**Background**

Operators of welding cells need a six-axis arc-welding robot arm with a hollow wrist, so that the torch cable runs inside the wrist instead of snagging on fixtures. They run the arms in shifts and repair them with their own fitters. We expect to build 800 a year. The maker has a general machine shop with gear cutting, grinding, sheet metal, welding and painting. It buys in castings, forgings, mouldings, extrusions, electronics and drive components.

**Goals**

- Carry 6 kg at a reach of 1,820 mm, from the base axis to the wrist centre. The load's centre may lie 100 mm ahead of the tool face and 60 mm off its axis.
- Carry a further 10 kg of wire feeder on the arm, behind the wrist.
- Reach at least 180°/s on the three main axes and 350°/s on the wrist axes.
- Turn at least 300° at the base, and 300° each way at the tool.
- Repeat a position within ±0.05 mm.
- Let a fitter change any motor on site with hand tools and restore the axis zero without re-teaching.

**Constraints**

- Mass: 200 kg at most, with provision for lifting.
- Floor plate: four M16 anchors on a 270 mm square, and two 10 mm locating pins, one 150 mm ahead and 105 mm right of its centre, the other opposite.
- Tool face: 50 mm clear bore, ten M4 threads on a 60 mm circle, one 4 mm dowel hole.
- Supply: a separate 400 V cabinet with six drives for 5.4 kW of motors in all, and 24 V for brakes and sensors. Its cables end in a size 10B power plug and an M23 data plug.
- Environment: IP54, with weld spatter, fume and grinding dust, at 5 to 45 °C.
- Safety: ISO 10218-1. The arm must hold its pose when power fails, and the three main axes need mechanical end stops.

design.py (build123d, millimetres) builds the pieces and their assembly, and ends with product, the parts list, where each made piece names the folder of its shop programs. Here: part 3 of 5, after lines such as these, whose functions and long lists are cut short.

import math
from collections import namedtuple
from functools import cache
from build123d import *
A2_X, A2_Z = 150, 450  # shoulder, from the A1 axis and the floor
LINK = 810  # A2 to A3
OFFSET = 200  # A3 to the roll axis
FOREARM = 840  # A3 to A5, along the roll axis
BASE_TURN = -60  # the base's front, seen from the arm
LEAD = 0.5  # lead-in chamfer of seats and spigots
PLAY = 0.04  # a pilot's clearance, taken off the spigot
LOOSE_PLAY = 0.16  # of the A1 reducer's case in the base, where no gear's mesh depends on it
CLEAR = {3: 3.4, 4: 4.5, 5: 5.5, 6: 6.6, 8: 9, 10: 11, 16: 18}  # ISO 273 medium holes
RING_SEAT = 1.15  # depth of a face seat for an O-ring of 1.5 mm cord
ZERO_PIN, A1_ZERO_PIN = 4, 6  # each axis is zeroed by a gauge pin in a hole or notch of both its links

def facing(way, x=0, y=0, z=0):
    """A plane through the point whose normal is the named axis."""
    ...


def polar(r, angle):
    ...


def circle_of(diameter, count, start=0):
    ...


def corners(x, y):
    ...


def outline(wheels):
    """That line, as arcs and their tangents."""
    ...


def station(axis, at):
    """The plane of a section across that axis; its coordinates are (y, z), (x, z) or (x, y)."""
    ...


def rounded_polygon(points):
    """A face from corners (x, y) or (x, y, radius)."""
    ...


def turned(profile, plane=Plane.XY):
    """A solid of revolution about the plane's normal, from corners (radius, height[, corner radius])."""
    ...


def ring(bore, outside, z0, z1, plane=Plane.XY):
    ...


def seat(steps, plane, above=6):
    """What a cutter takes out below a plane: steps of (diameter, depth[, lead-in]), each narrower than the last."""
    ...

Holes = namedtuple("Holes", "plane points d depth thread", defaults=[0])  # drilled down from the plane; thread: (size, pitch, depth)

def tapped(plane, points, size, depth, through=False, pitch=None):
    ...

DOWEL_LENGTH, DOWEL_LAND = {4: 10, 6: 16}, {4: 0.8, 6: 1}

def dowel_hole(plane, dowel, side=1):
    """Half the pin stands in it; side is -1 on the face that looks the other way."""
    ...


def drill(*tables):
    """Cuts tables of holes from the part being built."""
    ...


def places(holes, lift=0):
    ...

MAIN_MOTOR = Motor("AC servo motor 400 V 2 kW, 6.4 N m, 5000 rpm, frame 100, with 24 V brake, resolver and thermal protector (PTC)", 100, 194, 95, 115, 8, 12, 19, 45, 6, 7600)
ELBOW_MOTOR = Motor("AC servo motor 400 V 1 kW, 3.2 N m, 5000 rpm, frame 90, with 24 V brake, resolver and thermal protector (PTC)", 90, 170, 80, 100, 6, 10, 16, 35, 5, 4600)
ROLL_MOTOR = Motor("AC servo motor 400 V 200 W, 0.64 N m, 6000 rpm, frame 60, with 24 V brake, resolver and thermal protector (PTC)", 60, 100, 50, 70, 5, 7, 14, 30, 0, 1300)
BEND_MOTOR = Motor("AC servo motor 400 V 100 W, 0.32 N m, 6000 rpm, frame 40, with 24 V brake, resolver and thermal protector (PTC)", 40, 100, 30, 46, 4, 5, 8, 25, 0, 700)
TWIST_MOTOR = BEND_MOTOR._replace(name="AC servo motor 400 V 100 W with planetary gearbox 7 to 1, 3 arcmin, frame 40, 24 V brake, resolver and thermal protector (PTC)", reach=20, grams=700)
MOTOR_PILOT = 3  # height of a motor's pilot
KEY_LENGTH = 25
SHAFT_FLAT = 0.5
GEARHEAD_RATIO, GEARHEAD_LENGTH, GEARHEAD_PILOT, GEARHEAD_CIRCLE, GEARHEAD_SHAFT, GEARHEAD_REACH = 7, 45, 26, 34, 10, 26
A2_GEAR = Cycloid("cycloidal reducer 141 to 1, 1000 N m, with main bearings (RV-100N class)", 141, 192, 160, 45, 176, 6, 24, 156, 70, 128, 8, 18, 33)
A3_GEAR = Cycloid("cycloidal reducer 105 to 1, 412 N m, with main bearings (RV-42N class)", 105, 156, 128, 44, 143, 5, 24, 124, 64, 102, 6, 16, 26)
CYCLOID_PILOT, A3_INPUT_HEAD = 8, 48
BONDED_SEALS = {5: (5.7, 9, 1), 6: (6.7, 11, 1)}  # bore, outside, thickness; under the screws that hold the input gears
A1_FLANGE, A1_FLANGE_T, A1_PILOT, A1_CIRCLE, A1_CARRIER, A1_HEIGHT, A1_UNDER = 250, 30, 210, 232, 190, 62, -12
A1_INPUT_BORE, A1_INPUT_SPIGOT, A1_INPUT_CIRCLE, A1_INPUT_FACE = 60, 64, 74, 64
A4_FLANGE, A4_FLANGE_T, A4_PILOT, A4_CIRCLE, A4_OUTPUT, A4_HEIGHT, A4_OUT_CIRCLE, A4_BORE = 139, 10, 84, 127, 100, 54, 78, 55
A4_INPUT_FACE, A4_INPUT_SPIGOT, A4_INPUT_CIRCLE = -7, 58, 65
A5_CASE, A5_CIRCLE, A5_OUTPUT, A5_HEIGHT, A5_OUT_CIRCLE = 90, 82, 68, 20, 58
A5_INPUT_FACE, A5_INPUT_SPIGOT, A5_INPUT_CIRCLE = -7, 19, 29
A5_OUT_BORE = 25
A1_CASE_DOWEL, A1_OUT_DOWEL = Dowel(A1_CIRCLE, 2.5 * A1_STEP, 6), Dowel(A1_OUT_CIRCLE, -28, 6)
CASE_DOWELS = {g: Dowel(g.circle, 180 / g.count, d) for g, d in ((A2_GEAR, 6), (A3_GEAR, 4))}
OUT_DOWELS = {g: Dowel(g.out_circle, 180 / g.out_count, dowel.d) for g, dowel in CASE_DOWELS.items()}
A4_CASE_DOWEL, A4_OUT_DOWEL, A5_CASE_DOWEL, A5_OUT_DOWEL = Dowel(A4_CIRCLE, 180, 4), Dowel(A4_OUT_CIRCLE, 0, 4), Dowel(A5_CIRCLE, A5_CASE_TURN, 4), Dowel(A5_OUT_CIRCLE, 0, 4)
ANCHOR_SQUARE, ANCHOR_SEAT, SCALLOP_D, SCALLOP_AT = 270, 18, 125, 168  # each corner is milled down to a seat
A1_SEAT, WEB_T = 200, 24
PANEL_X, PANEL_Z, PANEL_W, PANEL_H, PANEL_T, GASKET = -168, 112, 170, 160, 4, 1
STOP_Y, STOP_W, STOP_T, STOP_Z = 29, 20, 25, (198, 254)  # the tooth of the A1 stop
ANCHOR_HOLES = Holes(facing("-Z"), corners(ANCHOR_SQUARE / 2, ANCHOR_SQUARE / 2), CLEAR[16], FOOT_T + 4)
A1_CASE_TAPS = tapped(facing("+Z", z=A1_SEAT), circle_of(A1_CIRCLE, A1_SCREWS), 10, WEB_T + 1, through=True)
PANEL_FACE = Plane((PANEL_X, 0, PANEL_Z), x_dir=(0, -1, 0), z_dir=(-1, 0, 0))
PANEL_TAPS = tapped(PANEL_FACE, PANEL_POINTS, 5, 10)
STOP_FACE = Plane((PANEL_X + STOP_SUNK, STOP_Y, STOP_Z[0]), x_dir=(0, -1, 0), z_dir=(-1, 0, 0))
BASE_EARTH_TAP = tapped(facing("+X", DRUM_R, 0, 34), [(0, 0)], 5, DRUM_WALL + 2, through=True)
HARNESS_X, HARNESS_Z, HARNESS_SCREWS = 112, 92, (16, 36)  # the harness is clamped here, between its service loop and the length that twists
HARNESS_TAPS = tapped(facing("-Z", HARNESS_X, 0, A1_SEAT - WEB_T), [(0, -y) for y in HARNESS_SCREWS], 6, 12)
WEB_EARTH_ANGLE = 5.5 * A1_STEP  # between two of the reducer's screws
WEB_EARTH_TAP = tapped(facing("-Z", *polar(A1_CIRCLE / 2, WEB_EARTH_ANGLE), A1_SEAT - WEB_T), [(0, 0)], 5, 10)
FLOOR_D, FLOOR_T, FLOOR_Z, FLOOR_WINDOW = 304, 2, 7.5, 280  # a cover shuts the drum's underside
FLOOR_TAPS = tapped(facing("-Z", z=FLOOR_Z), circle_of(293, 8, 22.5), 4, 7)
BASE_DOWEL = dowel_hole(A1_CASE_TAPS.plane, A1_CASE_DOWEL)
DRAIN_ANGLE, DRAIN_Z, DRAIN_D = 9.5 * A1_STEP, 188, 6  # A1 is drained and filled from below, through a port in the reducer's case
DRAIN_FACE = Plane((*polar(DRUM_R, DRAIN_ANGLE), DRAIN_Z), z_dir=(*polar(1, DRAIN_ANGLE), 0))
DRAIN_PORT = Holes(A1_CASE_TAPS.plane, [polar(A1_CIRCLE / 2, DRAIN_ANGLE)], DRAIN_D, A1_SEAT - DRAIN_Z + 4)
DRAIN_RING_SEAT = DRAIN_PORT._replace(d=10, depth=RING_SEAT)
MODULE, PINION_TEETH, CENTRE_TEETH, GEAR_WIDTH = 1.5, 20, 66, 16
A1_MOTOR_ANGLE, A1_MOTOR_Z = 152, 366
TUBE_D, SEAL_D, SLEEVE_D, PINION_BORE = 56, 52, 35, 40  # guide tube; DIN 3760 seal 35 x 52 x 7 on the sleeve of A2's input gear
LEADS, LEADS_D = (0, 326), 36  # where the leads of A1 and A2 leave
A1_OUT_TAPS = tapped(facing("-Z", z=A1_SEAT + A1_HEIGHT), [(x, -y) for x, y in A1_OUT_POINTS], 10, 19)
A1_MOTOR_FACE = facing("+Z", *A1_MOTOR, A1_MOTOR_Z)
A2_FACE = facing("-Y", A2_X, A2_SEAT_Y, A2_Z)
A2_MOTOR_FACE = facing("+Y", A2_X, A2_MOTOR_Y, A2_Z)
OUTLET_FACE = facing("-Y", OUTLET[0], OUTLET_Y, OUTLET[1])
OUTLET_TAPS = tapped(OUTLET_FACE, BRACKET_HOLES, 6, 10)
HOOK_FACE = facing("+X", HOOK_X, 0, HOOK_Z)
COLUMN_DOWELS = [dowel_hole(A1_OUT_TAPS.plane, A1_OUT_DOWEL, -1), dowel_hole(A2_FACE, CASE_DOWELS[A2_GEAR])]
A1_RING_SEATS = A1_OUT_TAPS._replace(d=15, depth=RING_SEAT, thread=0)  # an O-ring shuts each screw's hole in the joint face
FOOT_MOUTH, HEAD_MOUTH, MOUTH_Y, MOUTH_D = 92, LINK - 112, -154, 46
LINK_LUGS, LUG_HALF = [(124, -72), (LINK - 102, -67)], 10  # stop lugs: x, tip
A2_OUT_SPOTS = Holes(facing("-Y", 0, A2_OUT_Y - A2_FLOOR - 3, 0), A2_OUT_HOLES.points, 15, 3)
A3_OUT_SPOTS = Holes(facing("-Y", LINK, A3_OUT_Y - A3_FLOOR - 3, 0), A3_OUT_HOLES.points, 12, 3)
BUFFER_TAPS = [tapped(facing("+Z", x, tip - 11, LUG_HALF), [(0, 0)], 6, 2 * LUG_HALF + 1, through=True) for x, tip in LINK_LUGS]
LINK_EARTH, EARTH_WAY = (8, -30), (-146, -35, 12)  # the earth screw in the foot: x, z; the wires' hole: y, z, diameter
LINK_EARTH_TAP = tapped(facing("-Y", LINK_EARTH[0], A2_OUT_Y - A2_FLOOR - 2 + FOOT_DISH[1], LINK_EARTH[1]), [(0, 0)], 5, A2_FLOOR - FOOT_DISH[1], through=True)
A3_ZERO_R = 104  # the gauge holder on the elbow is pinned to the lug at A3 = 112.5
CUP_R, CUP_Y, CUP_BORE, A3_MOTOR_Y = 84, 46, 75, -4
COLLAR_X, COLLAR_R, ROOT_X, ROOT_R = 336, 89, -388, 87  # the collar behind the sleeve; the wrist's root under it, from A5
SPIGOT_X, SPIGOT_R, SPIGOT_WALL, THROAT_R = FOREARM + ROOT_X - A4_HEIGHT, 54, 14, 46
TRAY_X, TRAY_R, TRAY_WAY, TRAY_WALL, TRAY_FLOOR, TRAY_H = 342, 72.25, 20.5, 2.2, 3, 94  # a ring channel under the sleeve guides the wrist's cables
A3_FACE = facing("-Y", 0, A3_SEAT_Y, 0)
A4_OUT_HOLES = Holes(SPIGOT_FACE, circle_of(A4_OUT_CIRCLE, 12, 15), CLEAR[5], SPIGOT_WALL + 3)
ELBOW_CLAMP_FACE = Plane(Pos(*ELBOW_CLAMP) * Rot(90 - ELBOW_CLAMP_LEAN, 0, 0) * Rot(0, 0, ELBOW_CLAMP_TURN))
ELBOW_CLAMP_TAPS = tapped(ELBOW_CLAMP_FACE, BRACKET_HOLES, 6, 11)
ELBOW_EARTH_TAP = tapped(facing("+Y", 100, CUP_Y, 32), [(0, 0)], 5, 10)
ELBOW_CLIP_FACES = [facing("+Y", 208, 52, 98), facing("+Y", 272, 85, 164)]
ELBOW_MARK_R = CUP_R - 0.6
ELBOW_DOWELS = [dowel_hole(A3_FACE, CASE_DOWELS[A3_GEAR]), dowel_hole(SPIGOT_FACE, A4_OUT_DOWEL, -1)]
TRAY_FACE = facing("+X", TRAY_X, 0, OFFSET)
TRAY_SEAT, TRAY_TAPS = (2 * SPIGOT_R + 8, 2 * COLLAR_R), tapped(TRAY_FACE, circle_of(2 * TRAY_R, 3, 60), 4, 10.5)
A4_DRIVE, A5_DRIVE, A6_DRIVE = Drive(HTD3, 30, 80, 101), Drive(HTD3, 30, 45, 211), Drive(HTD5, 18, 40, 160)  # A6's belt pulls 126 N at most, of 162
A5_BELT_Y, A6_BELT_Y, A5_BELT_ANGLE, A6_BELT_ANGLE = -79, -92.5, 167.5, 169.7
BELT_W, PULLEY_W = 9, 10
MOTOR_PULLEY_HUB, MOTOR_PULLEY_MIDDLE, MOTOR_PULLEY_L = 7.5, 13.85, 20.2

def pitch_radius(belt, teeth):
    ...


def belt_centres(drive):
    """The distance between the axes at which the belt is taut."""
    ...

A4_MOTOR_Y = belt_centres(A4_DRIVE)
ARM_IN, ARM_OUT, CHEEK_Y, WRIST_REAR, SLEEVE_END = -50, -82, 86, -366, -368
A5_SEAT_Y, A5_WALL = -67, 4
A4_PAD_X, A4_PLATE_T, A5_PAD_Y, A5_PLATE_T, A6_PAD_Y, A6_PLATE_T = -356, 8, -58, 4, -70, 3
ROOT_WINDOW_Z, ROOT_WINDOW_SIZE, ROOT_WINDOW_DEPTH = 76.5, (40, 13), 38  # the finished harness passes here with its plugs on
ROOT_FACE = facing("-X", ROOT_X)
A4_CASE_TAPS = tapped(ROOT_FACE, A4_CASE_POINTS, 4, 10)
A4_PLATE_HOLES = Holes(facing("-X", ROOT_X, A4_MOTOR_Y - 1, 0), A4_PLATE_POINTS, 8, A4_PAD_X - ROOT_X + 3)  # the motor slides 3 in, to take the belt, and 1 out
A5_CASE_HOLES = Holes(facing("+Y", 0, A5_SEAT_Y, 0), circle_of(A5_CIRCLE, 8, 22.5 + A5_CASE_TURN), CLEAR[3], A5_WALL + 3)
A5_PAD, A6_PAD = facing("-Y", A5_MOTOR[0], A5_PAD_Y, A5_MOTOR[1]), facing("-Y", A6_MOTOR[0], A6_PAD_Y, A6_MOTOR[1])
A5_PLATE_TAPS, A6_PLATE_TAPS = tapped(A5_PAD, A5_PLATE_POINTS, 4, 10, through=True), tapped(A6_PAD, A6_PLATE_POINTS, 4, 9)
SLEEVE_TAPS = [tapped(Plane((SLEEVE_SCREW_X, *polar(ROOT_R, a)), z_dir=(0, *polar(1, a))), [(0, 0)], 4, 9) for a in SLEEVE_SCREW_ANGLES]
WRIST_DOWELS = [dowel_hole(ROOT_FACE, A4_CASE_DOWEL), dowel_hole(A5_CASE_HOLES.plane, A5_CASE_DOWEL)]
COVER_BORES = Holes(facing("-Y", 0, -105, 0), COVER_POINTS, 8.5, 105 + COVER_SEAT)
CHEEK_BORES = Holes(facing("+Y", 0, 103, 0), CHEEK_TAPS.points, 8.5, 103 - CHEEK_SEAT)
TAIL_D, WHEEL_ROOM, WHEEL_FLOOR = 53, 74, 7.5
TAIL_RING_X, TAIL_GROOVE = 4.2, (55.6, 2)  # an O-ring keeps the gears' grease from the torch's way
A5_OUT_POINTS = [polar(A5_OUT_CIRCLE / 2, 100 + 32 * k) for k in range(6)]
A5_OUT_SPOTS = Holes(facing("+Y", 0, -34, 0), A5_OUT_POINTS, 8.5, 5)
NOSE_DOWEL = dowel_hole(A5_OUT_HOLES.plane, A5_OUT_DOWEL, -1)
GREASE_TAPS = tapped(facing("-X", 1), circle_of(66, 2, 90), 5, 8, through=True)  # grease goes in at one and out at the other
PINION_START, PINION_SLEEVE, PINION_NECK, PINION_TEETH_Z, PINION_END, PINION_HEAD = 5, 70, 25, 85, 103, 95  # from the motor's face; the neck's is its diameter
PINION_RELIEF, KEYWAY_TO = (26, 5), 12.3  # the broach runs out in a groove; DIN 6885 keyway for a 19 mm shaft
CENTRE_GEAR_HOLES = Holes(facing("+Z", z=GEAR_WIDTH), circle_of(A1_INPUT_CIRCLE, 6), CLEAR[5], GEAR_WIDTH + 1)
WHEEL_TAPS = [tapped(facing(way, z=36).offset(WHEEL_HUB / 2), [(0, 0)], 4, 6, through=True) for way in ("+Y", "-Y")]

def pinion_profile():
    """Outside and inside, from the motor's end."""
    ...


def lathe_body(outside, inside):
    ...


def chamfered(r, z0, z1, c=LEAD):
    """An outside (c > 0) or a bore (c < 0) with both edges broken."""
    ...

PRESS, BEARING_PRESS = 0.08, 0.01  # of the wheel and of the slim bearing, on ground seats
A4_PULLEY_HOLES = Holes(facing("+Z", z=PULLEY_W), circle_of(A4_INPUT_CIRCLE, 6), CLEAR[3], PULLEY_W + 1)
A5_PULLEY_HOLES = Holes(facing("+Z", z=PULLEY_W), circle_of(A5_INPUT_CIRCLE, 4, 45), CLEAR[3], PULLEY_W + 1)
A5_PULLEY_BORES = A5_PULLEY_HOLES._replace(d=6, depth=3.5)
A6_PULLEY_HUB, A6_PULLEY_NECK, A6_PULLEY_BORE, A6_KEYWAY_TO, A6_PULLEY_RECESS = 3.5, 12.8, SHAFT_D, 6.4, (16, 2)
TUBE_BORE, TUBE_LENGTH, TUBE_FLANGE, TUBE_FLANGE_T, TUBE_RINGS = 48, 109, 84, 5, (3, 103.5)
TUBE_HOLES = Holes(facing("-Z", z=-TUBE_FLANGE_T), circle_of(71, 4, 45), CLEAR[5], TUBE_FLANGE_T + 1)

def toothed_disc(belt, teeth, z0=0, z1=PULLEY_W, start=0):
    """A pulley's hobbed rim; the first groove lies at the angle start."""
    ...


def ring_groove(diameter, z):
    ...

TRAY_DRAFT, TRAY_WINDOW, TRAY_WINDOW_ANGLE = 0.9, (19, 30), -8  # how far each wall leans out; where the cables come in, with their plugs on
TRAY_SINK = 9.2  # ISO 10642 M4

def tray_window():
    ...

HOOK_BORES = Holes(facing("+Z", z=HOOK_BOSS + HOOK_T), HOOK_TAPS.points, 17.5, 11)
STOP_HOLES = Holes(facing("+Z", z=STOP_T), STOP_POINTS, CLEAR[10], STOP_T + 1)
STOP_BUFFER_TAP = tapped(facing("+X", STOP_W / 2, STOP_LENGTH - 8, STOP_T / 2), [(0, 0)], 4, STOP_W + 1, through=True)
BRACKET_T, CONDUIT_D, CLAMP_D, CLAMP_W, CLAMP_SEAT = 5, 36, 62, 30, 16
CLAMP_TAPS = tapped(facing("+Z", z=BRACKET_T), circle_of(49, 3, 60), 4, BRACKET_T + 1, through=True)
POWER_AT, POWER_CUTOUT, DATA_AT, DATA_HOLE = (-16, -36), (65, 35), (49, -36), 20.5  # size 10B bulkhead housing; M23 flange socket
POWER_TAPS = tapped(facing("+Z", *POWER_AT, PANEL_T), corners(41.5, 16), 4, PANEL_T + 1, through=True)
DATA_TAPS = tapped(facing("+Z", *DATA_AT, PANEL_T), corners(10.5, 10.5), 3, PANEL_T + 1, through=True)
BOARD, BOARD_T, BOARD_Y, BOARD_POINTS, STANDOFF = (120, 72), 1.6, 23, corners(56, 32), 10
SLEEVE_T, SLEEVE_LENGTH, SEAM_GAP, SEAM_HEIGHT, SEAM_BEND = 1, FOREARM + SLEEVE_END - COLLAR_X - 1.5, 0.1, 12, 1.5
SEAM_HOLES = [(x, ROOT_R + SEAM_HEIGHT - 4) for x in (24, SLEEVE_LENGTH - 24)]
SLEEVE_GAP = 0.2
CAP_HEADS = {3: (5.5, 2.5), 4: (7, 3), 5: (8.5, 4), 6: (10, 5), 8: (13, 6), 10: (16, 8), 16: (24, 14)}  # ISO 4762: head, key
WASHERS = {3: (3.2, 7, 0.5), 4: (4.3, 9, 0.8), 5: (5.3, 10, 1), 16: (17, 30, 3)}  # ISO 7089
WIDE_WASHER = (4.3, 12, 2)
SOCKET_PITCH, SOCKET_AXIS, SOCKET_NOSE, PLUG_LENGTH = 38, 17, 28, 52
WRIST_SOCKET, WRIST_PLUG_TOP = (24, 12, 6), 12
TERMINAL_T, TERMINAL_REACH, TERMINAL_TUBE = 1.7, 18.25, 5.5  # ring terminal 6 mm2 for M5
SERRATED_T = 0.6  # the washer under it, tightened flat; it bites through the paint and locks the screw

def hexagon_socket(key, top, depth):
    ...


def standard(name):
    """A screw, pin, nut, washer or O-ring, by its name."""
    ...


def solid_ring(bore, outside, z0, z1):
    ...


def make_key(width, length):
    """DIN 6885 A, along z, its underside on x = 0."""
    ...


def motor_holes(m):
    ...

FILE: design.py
def socket_taps(m):
    """Power and resolver sockets, side by side on the +x face."""
    return tapped(Plane((m.frame / 2, 0, 50 - m.length if m is ELBOW_MOTOR else 24 - m.length), x_dir=(0, 0, 1), z_dir=(1, 0, 0)), [(0, -SOCKET_PITCH / 2), (0, SOCKET_PITCH / 2)], 16, 5, through=True, pitch=1.5)


def socket_face(m):
    """Where a wrist motor's one socket stands; the leads come along its y."""
    if m is ROLL_MOTOR:
        return Plane((m.frame / 2, 0, 18 - m.length), x_dir=(0, -1, 0), z_dir=(1, 0, 0))
    return Plane((0, 0, -m.length), x_dir=(0, 1, 0), z_dir=(0, 0, -1))


def shaft_tap(m):
    return tapped(facing("+Z", z=m.reach), [(0, 0)], m.key, 16)


def key_place(m):
    return Pos(m.shaft / 2 - 0.6 * m.key, 0, m.reach - 8 - KEY_LENGTH / 2 if m is MAIN_MOTOR else m.reach - 2 - KEY_LENGTH / 2)


def keyed_outline():
    """A wrist motor's socket; two cut corners let its plug go on one way only."""
    x, y = WRIST_SOCKET[0] / 2, WRIST_SOCKET[1] / 2
    return rounded_polygon([(x, -y), (x, y - 3), (x - 3, y), (3 - x, y), (-x, y - 3), (-x, -y)])


def barb():
    """What the plug's latch snaps over."""
    y = WRIST_SOCKET[1] / 2
    return Solid.extrude(station("X", -2) * rounded_polygon([(y - 0.5, 2.5), (y + 0.4, 2.5), (y + 0.4, 3), (y - 0.5, 5.5)]), Vector(4, 0, 0))


def make_wrist_plug():
    with BuildPart() as plug:
        with BuildSketch(Plane.XY.offset(1)):
            RectangleRounded(WRIST_SOCKET[0] + 3, WRIST_SOCKET[1] + 3, 1.5)
        extrude(amount=WRIST_PLUG_TOP - 1)
        extrude(keyed_outline(), amount=WRIST_SOCKET[2], dir=(0, 0, 1), mode=Mode.SUBTRACT)
        with Locations((0, WRIST_SOCKET[1] / 2, 2.45)):  # the latch's window
            Box(4.4, 4, 2.5, align=(Align.CENTER, Align.CENTER, Align.MIN), mode=Mode.SUBTRACT)
    return plug.part


@cache
def make_motor_housing(m):
    f, length = m.frame, m.length
    square = length - 36 if m is ELBOW_MOTOR else length
    with BuildPart() as housing:
        with BuildSketch():
            RectangleRounded(f, f, 0.08 * f)
        extrude(amount=-m.flange)
        with BuildSketch(Plane.XY.offset(-m.flange)):
            RectangleRounded(f, f, 0.08 * f)
            with PolarLocations(m.circle / 2 + f / 2 - CAP_HEADS[m.screw][0] / 2 - 0.8, 4, 45):  # flutes for the key
                RectangleRounded(f, 0.27 * f, 0.1 * f, mode=Mode.SUBTRACT)
        extrude(amount=m.flange - square)
        for share in (0.17, 0.56, 0.88):  # seams between shields, stator and brake housing
            with BuildSketch(Plane.XY.offset(-share * square)):
                Rectangle(f + 2, f + 2)
                Rectangle(0.98 * f, 0.98 * f, mode=Mode.SUBTRACT)
            extrude(amount=-0.012 * f, mode=Mode.SUBTRACT)
        add(ring(0, m.pilot - PLAY, 0, MOTOR_PILOT))
        if m is ELBOW_MOTOR:
            add(turned([(0, -square), (0.48 * f, -square), (0.48 * f, -length, 5), (23, -length), (22, -length - 9, 2), (16, -length - 9),
                        (15, -length - 13, 2), (0, -length - 13)]))
        elif m is MAIN_MOTOR:
            add(turned([(0, -length), (18, -length), (17, -length - 17, 2), (13, -length - 17), (12, -length - 15.5), (0, -length - 15.5)]))
            screws = [(*point, 8 - length) for point in (*corners(0.47 * f, 0.29 * f), *corners(0.29 * f, 0.47 * f))]  # of the end cover, in pockets
            with Locations(*screws):
                Box(8, 8, 9, align=(Align.CENTER, Align.CENTER, Align.MIN), mode=Mode.SUBTRACT)
                Cylinder(2.5, 3, align=(Align.CENTER, Align.CENTER, Align.MIN))
        else:
            with BuildSketch(socket_face(m)):
                add(keyed_outline())
            extrude(amount=WRIST_SOCKET[2])
            add(socket_face(m) * barb())
        add(seat([(m.shaft + 0.4, m.flange)], Plane.XY), mode=Mode.SUBTRACT)
        add(ring(0, 0.86 * f, 4 - length, -m.flange), mode=Mode.SUBTRACT)
        add(ring(0, 2 * m.shaft, -m.flange, -1), mode=Mode.SUBTRACT)
        drill(motor_holes(m))
        if m.key:
            drill(socket_taps(m))
    return housing.part


@cache
def make_motor_rotor(m):
    with BuildPart() as rotor:
        r, magnets = m.shaft / 2, 0.25 * m.frame - 0.5
        add(turned([(0, 7 - m.length), (r, 7 - m.length), (r, -0.52 * m.length), (magnets, -0.52 * m.length), (magnets, -0.14 * m.length), (r, -0.14 * m.length),
                    (r, m.reach - LEAD), (r - LEAD, m.reach), (0, m.reach)]))
        if m.key:
            add(key_place(m) * make_key(m.key, KEY_LENGTH), mode=Mode.SUBTRACT)
        else:
            with Locations((r - SHAFT_FLAT, 0, 5)):
                Box(5, m.shaft, m.reach, align=(Align.MIN, Align.CENTER, Align.MIN), mode=Mode.SUBTRACT)
        if m.key:
            drill(shaft_tap(m))
    return rotor.part


@cache
def make_motor_stator(m):
    a, b, front, rear = 0.25 * m.frame, 0.43 * m.frame, -0.14 * m.length, -0.52 * m.length
    with BuildPart() as stator:
        add(turned([(a, front), (a + 1.5, front), (a + 1.5, front + 0.05 * m.length, 1), (b - 1.5, front + 0.05 * m.length, 1), (b - 1.5, front), (b, front),
                    (b, rear), (b - 1.5, rear), (b - 1.5, rear - 0.05 * m.length, 1), (a + 1.5, rear - 0.05 * m.length, 1), (a + 1.5, rear), (a, rear)]))
    return stator.part


@cache
def make_motor_brake(m):
    return solid_ring(m.shaft + 0.4, 0.86 * m.frame, -0.74 * m.length, -0.6 * m.length)


@cache
def make_motor_bearings(m):
    with BuildPart() as bearings:
        add([ring(m.shaft + 0.04, 2 * m.shaft, -m.flange, -1), ring(m.shaft + 0.04, 2 * m.shaft, -0.8 * m.length, -0.74 * m.length)])
    return bearings.part


@cache
def make_motor_resolver(m):
    return solid_ring(m.shaft + 0.4, 0.52 * m.frame, 4 - m.length, -0.86 * m.length)


GEARHEAD_TAPS = tapped(facing("+Z"), circle_of(GEARHEAD_CIRCLE, 4, 45), 4, 8)


def make_gearhead_housing():
    with BuildPart() as housing:
        add(turned([(GEARHEAD_SHAFT / 2 + 0.05, 2), (GEARHEAD_PILOT / 2, 2), (GEARHEAD_PILOT / 2, 0), (21, 0), (21, -GEARHEAD_LENGTH), (15, -GEARHEAD_LENGTH), (15, -14), (GEARHEAD_SHAFT / 2 + 0.05, -14)]))
        drill(GEARHEAD_TAPS)
    return housing.part


def make_gearhead_output():
    r = GEARHEAD_SHAFT / 2
    with BuildPart() as output:
        add(turned([(0, GEARHEAD_REACH), (r - LEAD, GEARHEAD_REACH), (r, GEARHEAD_REACH - LEAD), (r, -14.1), (14.5, -14.1), (14.5, -38), (4.5, -38), (4.5, -24), (0, -24)]))
        with Locations((r - SHAFT_FLAT, 0, 5)):
            Box(5, 10, GEARHEAD_REACH, align=(Align.MIN, Align.CENTER, Align.MIN), mode=Mode.SUBTRACT)
    return output.part


@cache
def make_motor_socket():
    """An M23 angled receptacle; its nose points along x."""
    with BuildPart() as socket:
        add(turned([(0, -4), (8, -4), (8, 0), (13, 0), (13, SOCKET_AXIS + 13, 7), (0, SOCKET_AXIS + 13)]))
        add(turned([(0, 0), (11.5, 0), (11.5, SOCKET_NOSE), (0, SOCKET_NOSE)], facing("+X", z=SOCKET_AXIS)))
    return socket.part


@cache
def make_motor_plug():
    with BuildPart() as plug:
        add(turned([(11.5, 0), (13.5, 0), (13.5, 18), (12, 19), (12, 38), (10, 40), (10, PLUG_LENGTH - 3), (8, PLUG_LENGTH), (0, PLUG_LENGTH), (0, 10), (11.5, 10)]))
    return plug.part


def cycloid_holes(g):
    return Holes(facing("+Z", z=g.length), circle_of(g.circle, g.count), CLEAR[g.screw], g.length + 1)


def cycloid_taps(g):
    return tapped(facing("+Z", z=g.face), circle_of(g.out_circle, g.out_count), g.out_screw, 2 * g.out_screw + 2)


def cycloid_dowel(g):
    return dowel_hole(facing("+Z", z=g.face), OUT_DOWELS[g])


def make_cycloid_case(g):
    r, pilot, bore = g.outside / 2, (g.pilot - PLAY) / 2, g.output / 2 + 0.3
    with BuildPart() as case:
        add(turned([(pilot - 1, -CYCLOID_PILOT), (pilot, 1 - CYCLOID_PILOT), (pilot, 0), (r, 0), (r, 0.3 * g.length), (r - 0.8, 0.3 * g.length + 1), (r, 0.3 * g.length + 2),
                    (r, g.length - 1), (r - 1, g.length), (bore, g.length), (bore, 3), (pilot - 8, 3), (pilot - 8, -CYCLOID_PILOT)]))
        add(ring_groove(g.pilot, -CYCLOID_PILOT / 2), mode=Mode.SUBTRACT)
        drill(cycloid_holes(g), dowel_hole(facing("-Z"), CASE_DOWELS[g], -1))
        if g is A2_GEAR:  # for handling
            drill(*[Holes(Plane((*polar(r, a), 0.6 * g.length), z_dir=(*polar(1, a), 0)), [(0, 0)], 6, 6) for a in (-7.5, 22.5)])
    return case.part


def make_cycloid_output(g):
    r, rear, bore = (g.output - PLAY) / 2, g.pilot / 2 - 8.3, g.sun / 2 + 0.5
    with BuildPart() as output:
        add(turned([(bore, -6), (rear, -6), (rear, 3.2), (r, 3.2), (r, g.face - LEAD), (r - LEAD, g.face), (0, g.face), (0, g.length), (bore, g.length)]))
        drill(cycloid_taps(g), cycloid_dowel(g))
    return output.part


def make_a2_reducer_input():
    """The input gear that comes with the reducer, keyed and screwed to the motor's shaft; from the motor's face."""
    with BuildPart() as gear:
        add(lathe_body(*pinion_profile()))
        Box(KEYWAY_TO, MAIN_MOTOR.key, MAIN_MOTOR.reach - 2, align=(Align.MIN, Align.CENTER, Align.MIN), mode=Mode.SUBTRACT)
    return gear.part


def make_a3_reducer_input():
    m, sun = ELBOW_MOTOR, A3_GEAR.sun / 2
    with BuildPart() as gear:
        add(lathe_body([(14.5, 4), (15, 4.5), (15, 20), (sun, 24), (sun, A3_INPUT_HEAD + 10)],
                       [(m.shaft / 2, 4), (m.shaft / 2, m.reach), (CLEAR[5] / 2, m.reach), (CLEAR[5] / 2, A3_INPUT_HEAD), (5, A3_INPUT_HEAD), (5, A3_INPUT_HEAD + 10)]))
        Box(m.shaft / 2 + 2.3, m.key, m.reach - 1, align=(Align.MIN, Align.CENTER, Align.MIN), mode=Mode.SUBTRACT)
    return gear.part


A1_CASE_HOLES = Holes(facing("+Z", z=A1_FLANGE_T), A1_CASE_TAPS.points, CLEAR[10], A1_FLANGE_T + 1)
A1_CARRIER_HOLES = Holes(facing("-Z", z=A1_UNDER), A1_OUT_TAPS.points, CLEAR[10], A1_HEIGHT - A1_UNDER + 1)
A1_TUBE_TAPS = tapped(facing("-Z", z=A1_UNDER), TUBE_HOLES.points, 5, 5.5, through=True)
A1_INPUT_TAPS = tapped(facing("+Z", z=A1_INPUT_FACE), CENTRE_GEAR_HOLES.points, 5, 11)
A1_CARRIER_DOWEL = dowel_hole(facing("+Z", z=A1_HEIGHT), A1_OUT_DOWEL)


def make_a1_reducer_case():
    pilot, bore = (A1_PILOT - LOOSE_PLAY) / 2, A1_CARRIER / 2 + 0.3
    with BuildPart() as case:
        add(turned([(bore, A1_UNDER), (pilot - 1, A1_UNDER), (pilot, A1_UNDER + 1), (pilot, 0), (A1_FLANGE / 2, 0), (A1_FLANGE / 2, A1_FLANGE_T), (106, A1_FLANGE_T), (106, 52), (bore, 52),
                    (bore, 40), (bore + 3, 40), (bore + 3, 8), (bore, 8)]))
        drill(A1_CASE_HOLES, dowel_hole(facing("-Z"), A1_CASE_DOWEL, -1))
        port = Plane((*DRAIN_PORT.points[0], 8 + DRAIN_D / 2), z_dir=DRAIN_FACE.z_dir)  # from the floor of the gears' room
        add(ring(0, DRAIN_D, -20, DRAIN_D / 2 + 1, port), mode=Mode.SUBTRACT)
        add(ring(0, DRAIN_D - 1, -12, 0, Plane(port.origin)), mode=Mode.SUBTRACT)
    return case.part


def make_a1_reducer_carrier():
    r = (A1_CARRIER - PLAY) / 2
    with BuildPart() as carrier:
        add(turned([(TUBE_D / 2, A1_UNDER), (r, A1_UNDER), (r, 8.2), (r + 3, 8.2), (r + 3, 39.8), (r, 39.8), (r, A1_HEIGHT - LEAD), (r - LEAD, A1_HEIGHT), (42, A1_HEIGHT), (42, A1_UNDER + 7), (TUBE_D / 2, A1_UNDER + 7)]))
        add(ring_groove(A1_CARRIER, A1_HEIGHT - 2.4), mode=Mode.SUBTRACT)
        drill(A1_CARRIER_HOLES, A1_TUBE_TAPS, A1_CARRIER_DOWEL)
    return carrier.part


def input_shaft(bore, outside, start, face, spigot, height, taps):
    """A reducer's hollow input, from start to its face, with a spigot for the gear or pulley."""
    with BuildPart() as shaft:
        add(turned([(bore / 2, start), (outside / 2, start), (outside / 2, face), ((spigot - PLAY) / 2, face), ((spigot - PLAY) / 2, face + height), (bore / 2, face + height)]))
        drill(taps)
    return shaft.part


A4_CASE_HOLES = Holes(facing("+Z", z=A4_FLANGE_T), circle_of(A4_CIRCLE, 12, 15), CLEAR[4], A4_FLANGE_T + 1)
A4_OUT_TAPS = tapped(facing("+Z", z=A4_HEIGHT), A4_OUT_HOLES.points, 5, 13)
A4_INPUT_TAPS = tapped(facing("-Z", z=A4_INPUT_FACE), A4_PULLEY_HOLES.points, 3, 8)
A5_CASE_TAPS = tapped(facing("-Z"), [(x, -y) for x, y in A5_CASE_HOLES.points], 3, 8)
A5_OUT_TAPS = tapped(facing("+Z", z=A5_HEIGHT), A5_OUT_POINTS, 4, 8.5, through=True)
A5_INPUT_TAPS = tapped(facing("-Z", z=A5_INPUT_FACE), A5_PULLEY_HOLES.points, 3, 7)
A4_OUT_PIN, A5_OUT_PIN = dowel_hole(A4_OUT_TAPS.plane, A4_OUT_DOWEL), dowel_hole(A5_OUT_TAPS.plane, A5_OUT_DOWEL)
A5_CASE_PIN = dowel_hole(A5_CASE_TAPS.plane, A5_CASE_DOWEL, -1)


def make_a4_reducer_case():
    bore, pilot = A4_OUTPUT / 2 + 0.3, (A4_PILOT - PLAY) / 2
    with BuildPart() as case:
        add(turned([(36.3, -3), (pilot - LEAD, -3), (pilot, LEAD - 3), (pilot, 0), (A4_FLANGE / 2, 0), (A4_FLANGE / 2, A4_FLANGE_T), (58, A4_FLANGE_T), (58, A4_HEIGHT - 5), (bore, A4_HEIGHT - 5),
                    (bore, 20), (36.3, 20)]))
        drill(A4_CASE_HOLES, dowel_hole(facing("-Z"), A4_CASE_DOWEL, -1))
    return case.part


def make_a4_reducer_output():
    with BuildPart() as output:
        add(lathe_body(chamfered((A4_OUTPUT - PLAY) / 2, 20.2, A4_HEIGHT), [(A4_BORE / 2, 20.2), (A4_BORE / 2, A4_HEIGHT)]))
        drill(A4_OUT_TAPS, A4_OUT_PIN)
    return output.part


def make_a5_reducer_case():
    r, bore = (A5_CASE - PLAY) / 2, A5_OUTPUT / 2 + 0.3
    with BuildPart() as case:
        add(turned([(18.3, 0), (r - LEAD, 0), (r, LEAD), (r, ARM_IN - A5_SEAT_Y - 0.5), (bore, ARM_IN - A5_SEAT_Y - 0.5), (bore, 9), (18.3, 9)]))
        drill(A5_CASE_TAPS, A5_CASE_PIN)
    return case.part


def make_a5_reducer_output():
    with BuildPart() as output:
        add(lathe_body(chamfered((A5_OUTPUT - PLAY) / 2, 9.2, A5_HEIGHT), [(A5_OUT_BORE / 2, 9.2), (A5_OUT_BORE / 2, A5_HEIGHT)]))
        drill(A5_OUT_TAPS, A5_OUT_PIN)
    return output.part


def motor_pulley_tap(bore):
    return tapped(facing("+X", 12, 0, MOTOR_PULLEY_HUB / 2), [(0, 0)], 4, 12 - bore / 2 + 1, through=True)


def make_motor_pulley(drive, bore, depth):
    """It is bored to a depth, and stops on the shaft's end."""
    half, flange = PULLEY_W / 2 + 0.15, 2 * pitch_radius(drive.belt, drive.small) + 3.4
    with BuildPart() as pulley:
        add(toothed_disc(drive.belt, drive.small, MOTOR_PULLEY_MIDDLE - half, MOTOR_PULLEY_MIDDLE + half))
        add([ring(0, 24, 0, MOTOR_PULLEY_HUB), ring(0, flange, MOTOR_PULLEY_HUB, MOTOR_PULLEY_MIDDLE - half), ring(0, flange, MOTOR_PULLEY_MIDDLE + half, MOTOR_PULLEY_L)])
        add(seat([(bore + 0.02, depth), (4, MOTOR_PULLEY_L + 1)], facing("-Z")), mode=Mode.SUBTRACT)
        drill(motor_pulley_tap(bore))
    return pulley.part


def make_belt(drive):
    """The driven pulley turns about the origin and the motor's along x; a tooth lies on -x."""
    kind, small, big, teeth = drive
    c, r1, r2, length = belt_centres(drive), pitch_radius(kind, big), pitch_radius(kind, small), teeth * kind.pitch
    a = math.asin((r1 - r2) / c)
    wrap, run = r1 * (math.pi / 2 + a), c * math.cos(a)

    def point(s, h):
        s = (s + length / 2) % length - length / 2
        side, s = math.copysign(1, s), abs(s)
        if s < wrap:
            x, y = polar(r1 + h, 180 - math.degrees(s / r1))
        elif s < wrap + run:
            x, y = (r1 + h) * math.sin(a) + (s - wrap) * math.cos(a), (r1 + h) * math.cos(a) - (s - wrap) * math.sin(a)
        else:
            x, y = polar(r2 + h, math.degrees(math.pi / 2 - a - (s - wrap - run) / r2))
            x += c
        return x, side * y

    tooth = [(-u, depth) for u, depth in kind.tooth[::-1]] + list(kind.tooth)
    inside = Wire.make_polygon([point(k * kind.pitch + u, -kind.land - depth) for k in range(teeth) for u, depth in tooth])
    with BuildPart() as belt:
        extrude(Face(outline([(0, 0, r1 + kind.back), (c, 0, r2 + kind.back)]), [inside]), amount=BELT_W / 2, both=True)
    return belt.part


def make_conduit_clamp():
    with BuildPart() as clamp:
        with BuildSketch():
            RegularPolygon(CLAMP_D / 2, 8, major_radius=False, rotation=22.5)
            fillet(vertices(), 6)
        extrude(amount=CLAMP_W - 8)
        add(turned([(0, CLAMP_W - 8), (20.5, CLAMP_W - 8), (20.5, CLAMP_W, 1.5), (0, CLAMP_W)]))
        Cylinder(CONDUIT_D / 2 + 0.2, 3 * CLAMP_W, mode=Mode.SUBTRACT)
        drill(Holes(facing("+Z", z=CLAMP_W - 8), CLAMP_TAPS.points, CLEAR[4], CLAMP_W))
        drill(Holes(facing("+Z", z=CLAMP_W - 8), CLAMP_TAPS.points, 7.5, CLAMP_W - 8 - CLAMP_SEAT))
    return clamp.part


CABLE_SIZES = [4, 9, 5, 9, 5, 7, 5, *[6.5, 5] * 3]  # the earth wire, then each axis's power and resolver cable
BUNDLE = circle_of(26, 9) + circle_of(9, 4)  # how they lie in the A1 tube
LEADS_BUNDLE = circle_of(18, 4)  # in the column's side
NECK_BUNDLE, BRAID_D = [polar(6.7 if k % 2 else 3.9, 60 * k - 90) for k in range(6)], 20  # the wrist's six, in a braided sleeve along the elbow's neck
TRAY_BUNDLE, ROOT_BUNDLE = [(u, v) for v in (-8, 0, 8) for u in (3.5, -4)], [(6.3 * k - 15.5, 0) for k in (2, 3, 0, 1, 4, 5)]  # in the tray's floor; in the wrist's root
TUBE_GROMMET_L, WINDOW_GROMMET_L = 20, 8
EARTH_PITCH = 4.4  # of the two earth wires in the link arm's foot


def grommet(outside, length, sizes, points):
    """Round, or oblong if outside is (length, width, corner radius)."""
    with BuildPart() as rubber:
        with BuildSketch():
            if isinstance(outside, tuple):
                RectangleRounded(*outside)
            else:
                Circle(outside / 2)
            for d, point in zip(sizes, points):
                with Locations(point):
                    Circle(d / 2, mode=Mode.SUBTRACT)
        extrude(amount=length)
    return rubber.part


def make_cable_grommet():
    return grommet(CONDUIT_D + 0.8, CLAMP_W, CABLE_SIZES, BUNDLE)


def make_tube_grommet():
    return grommet(TUBE_BORE + 0.8, TUBE_GROMMET_L, CABLE_SIZES, BUNDLE)


def make_leads_grommet():
    return grommet(LEADS_D + 2, 10, CABLE_SIZES[1:5], LEADS_BUNDLE)


def make_tray_grommet():
    return grommet((TRAY_WINDOW[0] + 0.6, TRAY_WINDOW[1] + 0.6, 4), WINDOW_GROMMET_L, CABLE_SIZES[-6:], TRAY_BUNDLE)


def make_root_grommet():
    return grommet((ROOT_WINDOW_SIZE[0] + 0.8, ROOT_WINDOW_SIZE[1] + 0.8, ROOT_WINDOW_SIZE[1] / 2), WINDOW_GROMMET_L, CABLE_SIZES[-6:], ROOT_BUNDLE)


def make_earth_grommet():
    return grommet(EARTH_WAY[2] + 0.8, 10, CABLE_SIZES[:1] * 2, circle_of(EARTH_PITCH, 2))


def make_earth_terminal():
    tube = facing("+X", z=TERMINAL_TUBE / 2)
    with BuildPart() as terminal:
        extrude(Face(outline([(0, 0, 4.75), (9.5, 0, 2.5)])), amount=TERMINAL_T, dir=(0, 0, 1))
        add(ring(0, TERMINAL_TUBE - 0.1, 7.5, TERMINAL_REACH, tube))
        add(ring(0, 3.8, TERMINAL_REACH - 8, TERMINAL_REACH + 1, tube), mode=Mode.SUBTRACT)
        Cylinder(WASHERS[5][0] / 2, 4, mode=Mode.SUBTRACT)
    return terminal.part


def make_conduit_bush():
    with BuildPart() as bush:
        add(turned([(CONDUIT_D / 2 + 0.2, -17), (MOUTH_D / 2 - 1, -17), (MOUTH_D / 2 + 1.2, -13), (MOUTH_D / 2, -13), (MOUTH_D / 2, 0), (28, 0), (28, 6, 2), (CONDUIT_D / 2 + 0.2, 6)]))
    return bush.part


def studded(thread, length, profile):
    """A round body on z = 0 with a threaded stud below it."""
    with BuildPart() as part:
        add(turned([(0, -length), (thread / 2, -length), (thread / 2, 0), *profile, (0, profile[-1][1])]))
    return part.part


def make_gauge_holder():
    with BuildPart() as holder:
        add(studded(5, 5, [(7, 0), (6, 12), (10, 15), (10, 27, 2)]))
        add(ring(0, ZERO_PIN, -11, 11, facing("+X", z=A3_ZERO_R - ELBOW_MARK_R)), mode=Mode.SUBTRACT)  # reamed after fitting
    return holder.part


def make_oil_plug():
    with BuildPart() as plug:
        add(turned([(0, -8), (5, -8), (5, 0), (0, 0)]))
        hexagon_socket(5, 0, 4)
    return plug.part


CLIP_AT, CLIP_R = 17, BRAID_D / 2 + 2


def make_cable_clip():
    """A rubber-lined P-clip, drawn shut on the braided sleeve, which runs along x."""
    axis = facing("+X", 0, CLIP_AT, CLIP_R)
    with BuildPart() as clip:
        add(ring(0, 2 * CLIP_R, -6, 6, axis))
        with Locations((0, -6, 0)):
            Box(12, CLIP_AT + 6, 1.5, align=(Align.CENTER, Align.MIN, Align.MIN))
        add(ring(0, BRAID_D, -7, 7, axis), mode=Mode.SUBTRACT)
        Cylinder(CLEAR[5] / 2, 4, mode=Mode.SUBTRACT)
    return clip.part


def make_cable_tie():
    with BuildPart() as tie:
        add(ring(BRAID_D, BRAID_D + 2.6, -2.4, 2.4))
        with Locations((BRAID_D / 2 + 0.5, 0, 0)):
            Box(5, 6, 7.5, align=(Align.MIN, Align.CENTER, Align.CENTER))
    return tie.part


def make_power_socket():
    with BuildPart() as socket:
        with BuildSketch():
            RectangleRounded(93, 43, 4)
            with Locations(*POWER_TAPS.points):
                Circle(CLEAR[4] / 2, mode=Mode.SUBTRACT)
        extrude(amount=4)
        with BuildSketch():
            RectangleRounded(73, 43, 4)
        extrude(amount=29)
        with BuildSketch(Plane.XY.offset(29)):
            RectangleRounded(66, 36, 3)
        extrude(amount=-12, mode=Mode.SUBTRACT)
        with BuildSketch():
            RectangleRounded(POWER_CUTOUT[0] - 2, POWER_CUTOUT[1] - 2, 2)
        extrude(amount=-14)
    return socket.part


def make_data_socket():
    with BuildPart() as socket:
        with BuildSketch():
            RectangleRounded(28, 28, 3)
            with Locations(*DATA_TAPS.points):
                Circle(CLEAR[3] / 2, mode=Mode.SUBTRACT)
        extrude(amount=3)
        add(turned([(0, -12), (10, -12), (10, 1), (11.5, 1), (11.5, 22), (9, 22), (9, 10), (0, 10)]))
    return socket.part


def make_standoff():
    with BuildPart() as standoff:
        with BuildSketch():
            RegularPolygon(2.75, 6, major_radius=False)
            Circle(1.5, mode=Mode.SUBTRACT)
        extrude(amount=STANDOFF)
    return standoff.part


# ---------------------------------------------------------------- where everything stands
BASE = Rot(0, 0, BASE_TURN)
SHOULDER = Pos(A2_X, 0, A2_Z)
ELBOW = SHOULDER * Pos(LINK, 0, 0)
WRIST = ELBOW * Pos(FOREARM, 0, OFFSET)
FLIP = Rot(180, 0, 0)
PANEL = BASE * PANEL_FACE.offset(GASKET).location
FLOOR = BASE * FLOOR_TAPS.plane.offset(GASKET).location
STOP = BASE * STOP_FACE.location
HANGER = BASE * facing("-Y", HARNESS_X, 0, HARNESS_Z).location
A1_GEARBOX = Pos(0, 0, A1_SEAT)
A1_INPUT = A1_GEARBOX * Rot(0, 0, A1_MOTOR_ANGLE + 180 / CENTRE_TEETH)
CENTRE_GEAR = A1_INPUT * Pos(0, 0, A1_INPUT_FACE)
GUIDE_TUBE = A1_GEARBOX * Pos(0, 0, A1_UNDER)
TUBE_GROMMET = GUIDE_TUBE * Pos(0, 0, TUBE_LENGTH - TUBE_GROMMET_L - 8) * Rot(0, 0, 40)
A2_GEARBOX, A3_GEARBOX = A2_FACE.location, ELBOW * A3_FACE.location
A4_GEARBOX, A5_GEARBOX = WRIST * ROOT_FACE.location, WRIST * facing("+Y", 0, A5_SEAT_Y, 0).location
M1 = Plane(A1_MOTOR_FACE.origin, x_dir=(0, 1, 0), z_dir=(0, 0, -1)).location
M1_ROTOR = M1 * Rot(0, 0, 90 - (A1_MOTOR_ANGLE + 180) % (360 / PINION_TEETH))
M2 = Plane(A2_MOTOR_FACE.origin, x_dir=(-1, 0, 0), z_dir=(0, -1, 0)).location
M3 = ELBOW * facing("-Y", 0, A3_MOTOR_Y, 0).location
A4_PLATE = WRIST * facing("-X", A4_PAD_X + A4_PLATE_T, A4_MOTOR_Y, 0).location
M4 = A4_PLATE * Rot(0, 0, -90)
M5, GEARHEAD = WRIST * A5_PAD.location, WRIST * A6_PAD.location
M6 = GEARHEAD * Pos(0, 0, -GEARHEAD_LENGTH)
A4_PULLEY = A4_GEARBOX * Pos(0, 0, A4_INPUT_FACE) * FLIP
A4_BELT_AT = A4_PULLEY * Pos(0, 0, PULLEY_W / 2)
A5_BELT_AT = WRIST * facing("-Y", 0, A5_BELT_Y, 0).location * Rot(0, 0, A5_BELT_ANGLE)
A6_BELT_AT = WRIST * facing("-Y", 0, A6_BELT_Y, 0).location * Rot(0, 0, A6_BELT_ANGLE)
A5_PULLEY = A5_BELT_AT * Pos(0, 0, -PULLEY_W / 2) * Rot(0, 0, 180)
A5_INPUT = A5_PULLEY * FLIP * Pos(0, 0, -A5_INPUT_FACE)
BEVEL_SHAFT = WRIST * facing("-Y").location
A6_PULLEY = BEVEL_SHAFT * Pos(0, 0, -A6_BELT_Y - PULLEY_W / 2)
TOOL = WRIST * facing("+X").location


def on(origin, holes, lift=0):
    return [origin * place for place in places(holes, lift)]


def from_behind(origin, holes, depth):
    """Screws that enter a table's holes from their far end."""
    return [place * FLIP for place in on(origin, holes, -depth)]


def motor_pulley_at(belt, drive, flipped=False):
    """On its belt, with a groove on the belt's tooth."""
    return belt * Pos(belt_centres(drive), 0, 0) * (FLIP if flipped else Pos()) * Rot(0, 0, 180 / drive.small * (drive.teeth % 2)) * Pos(0, 0, -MOTOR_PULLEY_MIDDLE)


def shaft_in(pulley, motor, reach):
    """How far the shaft goes into its pulley."""
    return reach - (pulley.position - motor.position).length


def turned_like(motor, pulley):
    """A rotor whose flat lies under the pulley's set screw."""
    return Location(motor.position, pulley.orientation)


M4_PULLEY = motor_pulley_at(A4_BELT_AT, A4_DRIVE, flipped=True)
M5_PULLEY, M6_PULLEY = motor_pulley_at(A5_BELT_AT, A5_DRIVE), motor_pulley_at(A6_BELT_AT, A6_DRIVE)

BRACKETS = [OUTLET_FACE.location, ELBOW * ELBOW_CLAMP_FACE.location]
BUSHES = [SHOULDER * facing("-X", FOOT_MOUTH - 0.7, MOUTH_Y, 0).location, SHOULDER * facing("+X", HEAD_MOUTH + 0.8, MOUTH_Y, 0).location]
SOCKETS = [motor * place * Rot(0, 0, swivel) for motor, m, swivel in ((M1, MAIN_MOTOR, 0), (M2, MAIN_MOTOR, -40), (M3, ELBOW_MOTOR, -40)) for place in places(socket_taps(m))]
PLUGS = [socket * facing("+X", SOCKET_NOSE - 10, 0, SOCKET_AXIS).location for socket in SOCKETS]
CLIPS = [ELBOW * face.location * Rot(0, 0, turn) for face, turn in zip(ELBOW_CLIP_FACES, (-70, 150))]
BUFFERS = [on(STOP, STOP_BUFFER_TAP)[0], from_behind(STOP, STOP_BUFFER_TAP, STOP_W)[0]]
ARM_BUFFERS = [place for taps in BUFFER_TAPS for place in (*on(SHOULDER, taps, 0.4), *from_behind(SHOULDER, taps, 2 * LUG_HALF + 0.4))]
TRAY = ELBOW * TRAY_FACE.location
TRAY_GROMMET = TRAY * tray_window() * Pos(0, 0, TRAY_FLOOR - WINDOW_GROMMET_L)
EARTHS = [BASE * WEB_EARTH_TAP.plane.location * Rot(0, 0, 180 - WEB_EARTH_ANGLE), SHOULDER * LINK_EARTH_TAP.plane.location, ELBOW * ELBOW_EARTH_TAP.plane.location * Rot(0, 0, 18)]
TERMINALS = [place * Pos(0, 0, SERRATED_T) for place in EARTHS]
WRIST_PLUGS = [place * socket_face(m).location for place, m in ((M4, ROLL_MOTOR), (M5, BEND_MOTOR), (M6, TWIST_MOTOR))]
ROOT_GROMMET = WRIST * facing("+X", ROOT_X + 1, 0, ROOT_WINDOW_Z).location
LEADS_GROMMET = facing("+Y", LEADS[0] + 4, 48, LEADS[1]).location
BOARD_AT = PANEL * Pos(0, BOARD_Y, -STANDOFF) * FLIP
SLEEVE = WRIST * Pos(SLEEVE_END - SLEEVE_GAP, 0, 0)
SEAM = [SLEEVE * Pos(-x, -y, 0) for x, y in SEAM_HOLES]


def motor_screws(motor, m):
    return from_behind(motor, motor_holes(m), m.flange)


def set_screw(pulley, bore, length):
    return [pulley * facing("+X", bore / 2 - SHAFT_FLAT + length, 0, MOTOR_PULLEY_HUB / 2).location]


def dowel_in(body, origin, hole):
    """Pressed into that hole, with its lands along the bolt circle."""
    length, (x, y) = DOWEL_LENGTH[hole.d], hole.points[0]
    return f"DIAMOND {hole.d}x{length}", body, [place * Rot(0, 0, math.degrees(math.atan2(y, x))) for place in on(origin, hole, -length / 2)]


# Standard parts: their size, the body that carries them, and their places. Cap screws on the robot are of class 12.9;
# all screws but the earth screws go in with thread locker.
STANDARD = {
    "Anchor washer": ("ISO7089 M16", "base", from_behind(BASE, ANCHOR_HOLES, ANCHOR_SEAT)),
    "Anchor bolt": (f"ISO4762 M16x{ANCHOR_SEAT + WASHERS[16][2]}", "base", from_behind(BASE, ANCHOR_HOLES, ANCHOR_SEAT + WASHERS[16][2])),
    "Base earth screw": ("ISO7380 M5x8", "base", on(BASE, BASE_EARTH_TAP)),
    "Web earth screw": ("ISO4762 M5x10", "base", [TERMINALS[0] * Pos(0, 0, TERMINAL_T)]),
    "Floor screw": ("ISO7380 M4x8", "base", on(BASE, FLOOR_TAPS, GASKET + FLOOR_T)),
    "Panel screw": ("ISO4762 M5x12", "base", on(BASE, PANEL_TAPS, GASKET + PANEL_T)),
    "Power socket screw": ("ISO4762 M4x8", "base", on(PANEL, POWER_TAPS, 4)),
    "Data socket screw": ("ISO4762 M3x6", "base", on(PANEL, DATA_TAPS, 3)),
    "Standoff screw": ("ISO7380 M3x8", "base", [PANEL * Pos(x, y + BOARD_Y, PANEL_T) for x, y in BOARD_POINTS]),
    "Board screw": ("ISO7380 M3x6", "base", [BOARD_AT * Pos(x, y, BOARD_T) for x, y in BOARD_POINTS]),
    "Stop block screw": ("ISO4762 M10x40", "base", on(STOP, STOP_HOLES)),
    "Harness bracket screw": ("ISO4762 M6x14", "base", on(BASE, HARNESS_TAPS, BRACKET_T)),
    "Harness clamp screw": ("ISO4762 M4x20", "base", on(HANGER, CLAMP_TAPS, CLAMP_SEAT)),
    "A1 case screw": ("ISO4762 M10x50", "base", on(BASE * A1_GEARBOX, A1_CASE_HOLES)),
    "A1 O-ring": ("ORING 187x2", "column", [A1_GEARBOX * Pos(0, 0, A1_HEIGHT - 2.4)]),
    "Centre gear screw": ("ISO4762 M5x25", "A1 input", on(CENTRE_GEAR, CENTRE_GEAR_HOLES)),
    "Column screw": ("ISO4762 M10x90", "column", on(A1_GEARBOX, A1_CARRIER_HOLES)),
    "Column screw seal": ("ORING 12x1.5", "column", on(Pos(), A1_RING_SEATS, -RING_SEAT / 2)),
    "Drain O-ring": ("ORING 7x1.5", "base", on(BASE, DRAIN_RING_SEAT, -RING_SEAT / 2)),
    "Tube O-ring": ("ORING 53x2", "column", [GUIDE_TUBE * Pos(0, 0, z) for z in TUBE_RINGS]),
    "Tube screw": ("ISO4762 M5x10", "column", on(GUIDE_TUBE, TUBE_HOLES)),
    "A1 pinion screw": ("ISO4762 M6x65", "A1 rotor", [M1 * Pos(0, 0, PINION_HEAD + BONDED_SEALS[6][2])]),
    "A2 pinion screw": ("ISO4762 M6x65", "A2 rotor", [M2 * Pos(0, 0, PINION_HEAD + BONDED_SEALS[6][2])]),
    "A3 pinion screw": ("ISO4762 M5x25", "A3 rotor", [M3 * Pos(0, 0, A3_INPUT_HEAD + BONDED_SEALS[5][2])]),
    "A1 motor screw": ("ISO4762 M8x25", "column", motor_screws(M1, MAIN_MOTOR)),
    "A2 motor screw": ("ISO4762 M8x25", "column", motor_screws(M2, MAIN_MOTOR)),
    "A2 O-ring": ("ORING 157x2", "column", [A2_GEARBOX * Pos(0, 0, -CYCLOID_PILOT / 2)]),
    "A2 case screw": ("ISO4762 M6x55", "column", on(A2_GEARBOX, cycloid_holes(A2_GEAR))),
    "Hook screw": ("ISO4762 M10x65", "column", on(HOOK_FACE.location, HOOK_BORES, -HOOK_BORES.depth)),
    "Column bracket screw": ("ISO4762 M6x12", "column", on(Pos(), OUTLET_TAPS, BRACKET_T)),
    "Column clamp screw": ("ISO4762 M4x20", "column", on(BRACKETS[0], CLAMP_TAPS, CLAMP_SEAT)),
    "A2 output screw": ("ISO4762 M8x30", "link arm", on(SHOULDER, A2_OUT_SPOTS, -A2_OUT_SPOTS.depth)),
    "A3 output screw": ("ISO4762 M6x25", "link arm", on(SHOULDER, A3_OUT_SPOTS, -A3_OUT_SPOTS.depth)),
    "Link earth screw": ("ISO4762 M5x10", "link arm", [TERMINALS[1] * Pos(0, 0, TERMINAL_T)]),
    "A3 O-ring": ("ORING 125x2", "arm", [A3_GEARBOX * Pos(0, 0, -CYCLOID_PILOT / 2)]),
    "A3 case screw": ("ISO4762 M5x55", "arm", on(A3_GEARBOX, cycloid_holes(A3_GEAR))),
    "A3 motor screw": ("ISO4762 M6x20", "arm", motor_screws(M3, ELBOW_MOTOR)),
    "Elbow bracket screw": ("ISO4762 M6x14", "arm", on(ELBOW, ELBOW_CLAMP_TAPS, BRACKET_T)),
    "Elbow clamp screw": ("ISO4762 M4x20", "arm", on(BRACKETS[1], CLAMP_TAPS, CLAMP_SEAT)),
    "Elbow earth screw": ("ISO4762 M5x10", "arm", [TERMINALS[2] * Pos(0, 0, TERMINAL_T)]),
    "Clip screw": ("ISO7380 M5x8", "arm", [clip * Pos(0, 0, 1.5) for clip in CLIPS]),
    "Tray screw": ("ISO10642 M4x12", "arm", on(ELBOW, TRAY_TAPS, TRAY_FLOOR - TRAY_SINK / 2 + 1.12 * 4)),
    "A4 output screw": ("ISO4762 M5x25", "arm", from_behind(ELBOW, A4_OUT_HOLES, SPIGOT_WALL)),
    "A4 case screw": ("ISO4762 M4x18", "wrist", on(WRIST, A4_CASE_TAPS, A4_FLANGE_T)),
    "A4 pulley screw": ("ISO4762 M3x16", "A4 input", on(A4_PULLEY, A4_PULLEY_HOLES)),
    "A4 motor screw": ("ISO4762 M5x14", "wrist", motor_screws(M4, ROLL_MOTOR)),
    "A4 plate washer": ("WASHER M4", "wrist", [place * Pos(1, 0, 0) for place in on(WRIST, A4_PLATE_HOLES)]),
    "A4 plate screw": ("ISO4762 M4x40", "wrist", [place * Pos(1, 0, WIDE_WASHER[2]) for place in on(WRIST, A4_PLATE_HOLES)]),
    "A4 set screw": ("ISO4026 M4x5", "A4 rotor", set_screw(M4_PULLEY, ROLL_MOTOR.shaft, 5)),
    "A5 case screw": ("ISO4762 M3x10", "wrist", from_behind(WRIST, A5_CASE_HOLES, A5_WALL)),
    "A5 pulley screw": ("ISO4762 M3x12", "A5 input", on(A5_PULLEY, A5_PULLEY_BORES, -A5_PULLEY_BORES.depth)),
    "A5 motor screw": ("ISO4762 M4x10", "wrist", motor_screws(M5, BEND_MOTOR)),
    "A5 plate screw": ("ISO4762 M4x10", "wrist", on(WRIST, A5_PLATE_TAPS, A5_PLATE_T)),
    "A5 set screw": ("ISO4026 M4x8", "A5 rotor", set_screw(M5_PULLEY, BEND_MOTOR.shaft, 8)),
    "Gearhead screw": ("ISO4762 M4x10", "wrist", on(GEARHEAD, GEARHEAD_TAPS, A6_PLATE_T)),
    "A6 plate screw": ("ISO4762 M4x10", "wrist", on(WRIST, A6_PLATE_TAPS, A6_PLATE_T)),
    "A6 set screw": ("ISO4026 M4x6", "A6 gearhead", set_screw(M6_PULLEY, GEARHEAD_SHAFT, 6)),
    "Shaft screw": ("ISO7380 M4x10", "A6 shaft", [A6_PULLEY * Pos(0, 0, PULLEY_W - A6_PULLEY_RECESS[1] + 1.5)]),
    "Nose screw": ("ISO4762 M4x16", "nose", on(WRIST, A5_OUT_SPOTS, -A5_OUT_SPOTS.depth)),
    "Tail O-ring": (f"ORING {TAIL_D}x1.5", "nose", [TOOL * Pos(0, 0, TAIL_RING_X)]),
    "Grease plug": ("ISO4026 M5x5", "nose", on(WRIST, GREASE_TAPS, -0.5)),
    "Wheel set screw": ("ISO4026 M4x5", "flange", [on(TOOL, taps, PRESS / 2)[0] for taps in WHEEL_TAPS]),
    "Belt cover screw": ("ISO4762 M4x18", "wrist", on(WRIST, COVER_BORES, -COVER_BORES.depth)),
    "Motor cover screw": ("ISO4762 M4x16", "wrist", on(WRIST, CHEEK_BORES, -CHEEK_BORES.depth)),
    "Sleeve screw": ("ISO7380 M4x8", "wrist", [on(WRIST, taps, SLEEVE_T)[0] for taps in SLEEVE_TAPS]),
    "Seam screw": ("ISO4762 M3x8", "wrist", [place * Pos(0, 0, SEAM_GAP / 2 + SLEEVE_T) for place in SEAM]),
    "Seam nut": ("ISO10511 M3", "wrist", [place * FLIP * Pos(0, 0, SEAM_GAP / 2 + SLEEVE_T) for place in SEAM]),
    "A1 case dowel": dowel_in("base", BASE, BASE_DOWEL),
    "A1 output dowel": dowel_in("column", A1_GEARBOX, A1_CARRIER_DOWEL),
    "A2 case dowel": dowel_in("column", Pos(), COLUMN_DOWELS[1]),
    "A2 output dowel": dowel_in("link arm", A2_GEARBOX, cycloid_dowel(A2_GEAR)),
    "A3 case dowel": dowel_in("arm", ELBOW, ELBOW_DOWELS[0]),
    "A3 output dowel": dowel_in("link arm", A3_GEARBOX, cycloid_dowel(A3_GEAR)),
    "A4 case dowel": dowel_in("wrist", WRIST, WRIST_DOWELS[0]),
    "A4 output dowel": dowel_in("arm", A4_GEARBOX, A4_OUT_PIN),
    "A5 case dowel": dowel_in("wrist", A5_GEARBOX, A5_CASE_PIN),
    "A5 output dowel": dowel_in("nose", WRIST, NOSE_DOWEL),
}


def fitted(name):
    size, _, spots = STANDARD[name]
    return [spot * standard(size) for spot in spots]


def all_of(name):
    return [f"{name}-{k + 1}" for k in range(len(STANDARD[name][2]))]


# ---------------------------------------------------------------- harness
def way(place, axis=(0, 0, 1)):
    return Vector(*(Location((0, 0, 0), place.orientation) * Pos(*axis)).position)


def spot(body, place, sign=1):
    """A point of a cable's route, running along the place's z."""
    return body, place.position, way(place) * sign


def route(body, origin, *points):
    return [(body, (origin * Pos(*p)).position, way(origin, d).normalized()) for p, d in points]


def slack(start, origin, points, end):
    """The free points of a route between two others; each heads from the one before it to the one after."""
    line = [start[1], *[(origin * Pos(*point)).position for point in points], end[1]]
    return [(end[0], b, ((b - a).normalized() + (c - b).normalized()).normalized()) for a, b, c in zip(line, line[1:], line[2:])]


def strand(points, u, v, across=Vector(0.3, 0.5, 0.8)):
    """One cable of a bundle, at (u, v) from the bundle's middle; u starts along across."""
    out = []
    for body, point, heading in points:
        across = (across - heading * across.dot(heading)).normalized()
        out.append((body, point + across * u + heading.cross(across) * v, heading))
    return out


def cable(d, points, finish="black rubber"):
    return {"d": d, "finish": finish, "through": [[body, list(point), list(heading)] for body, point, heading in points]}
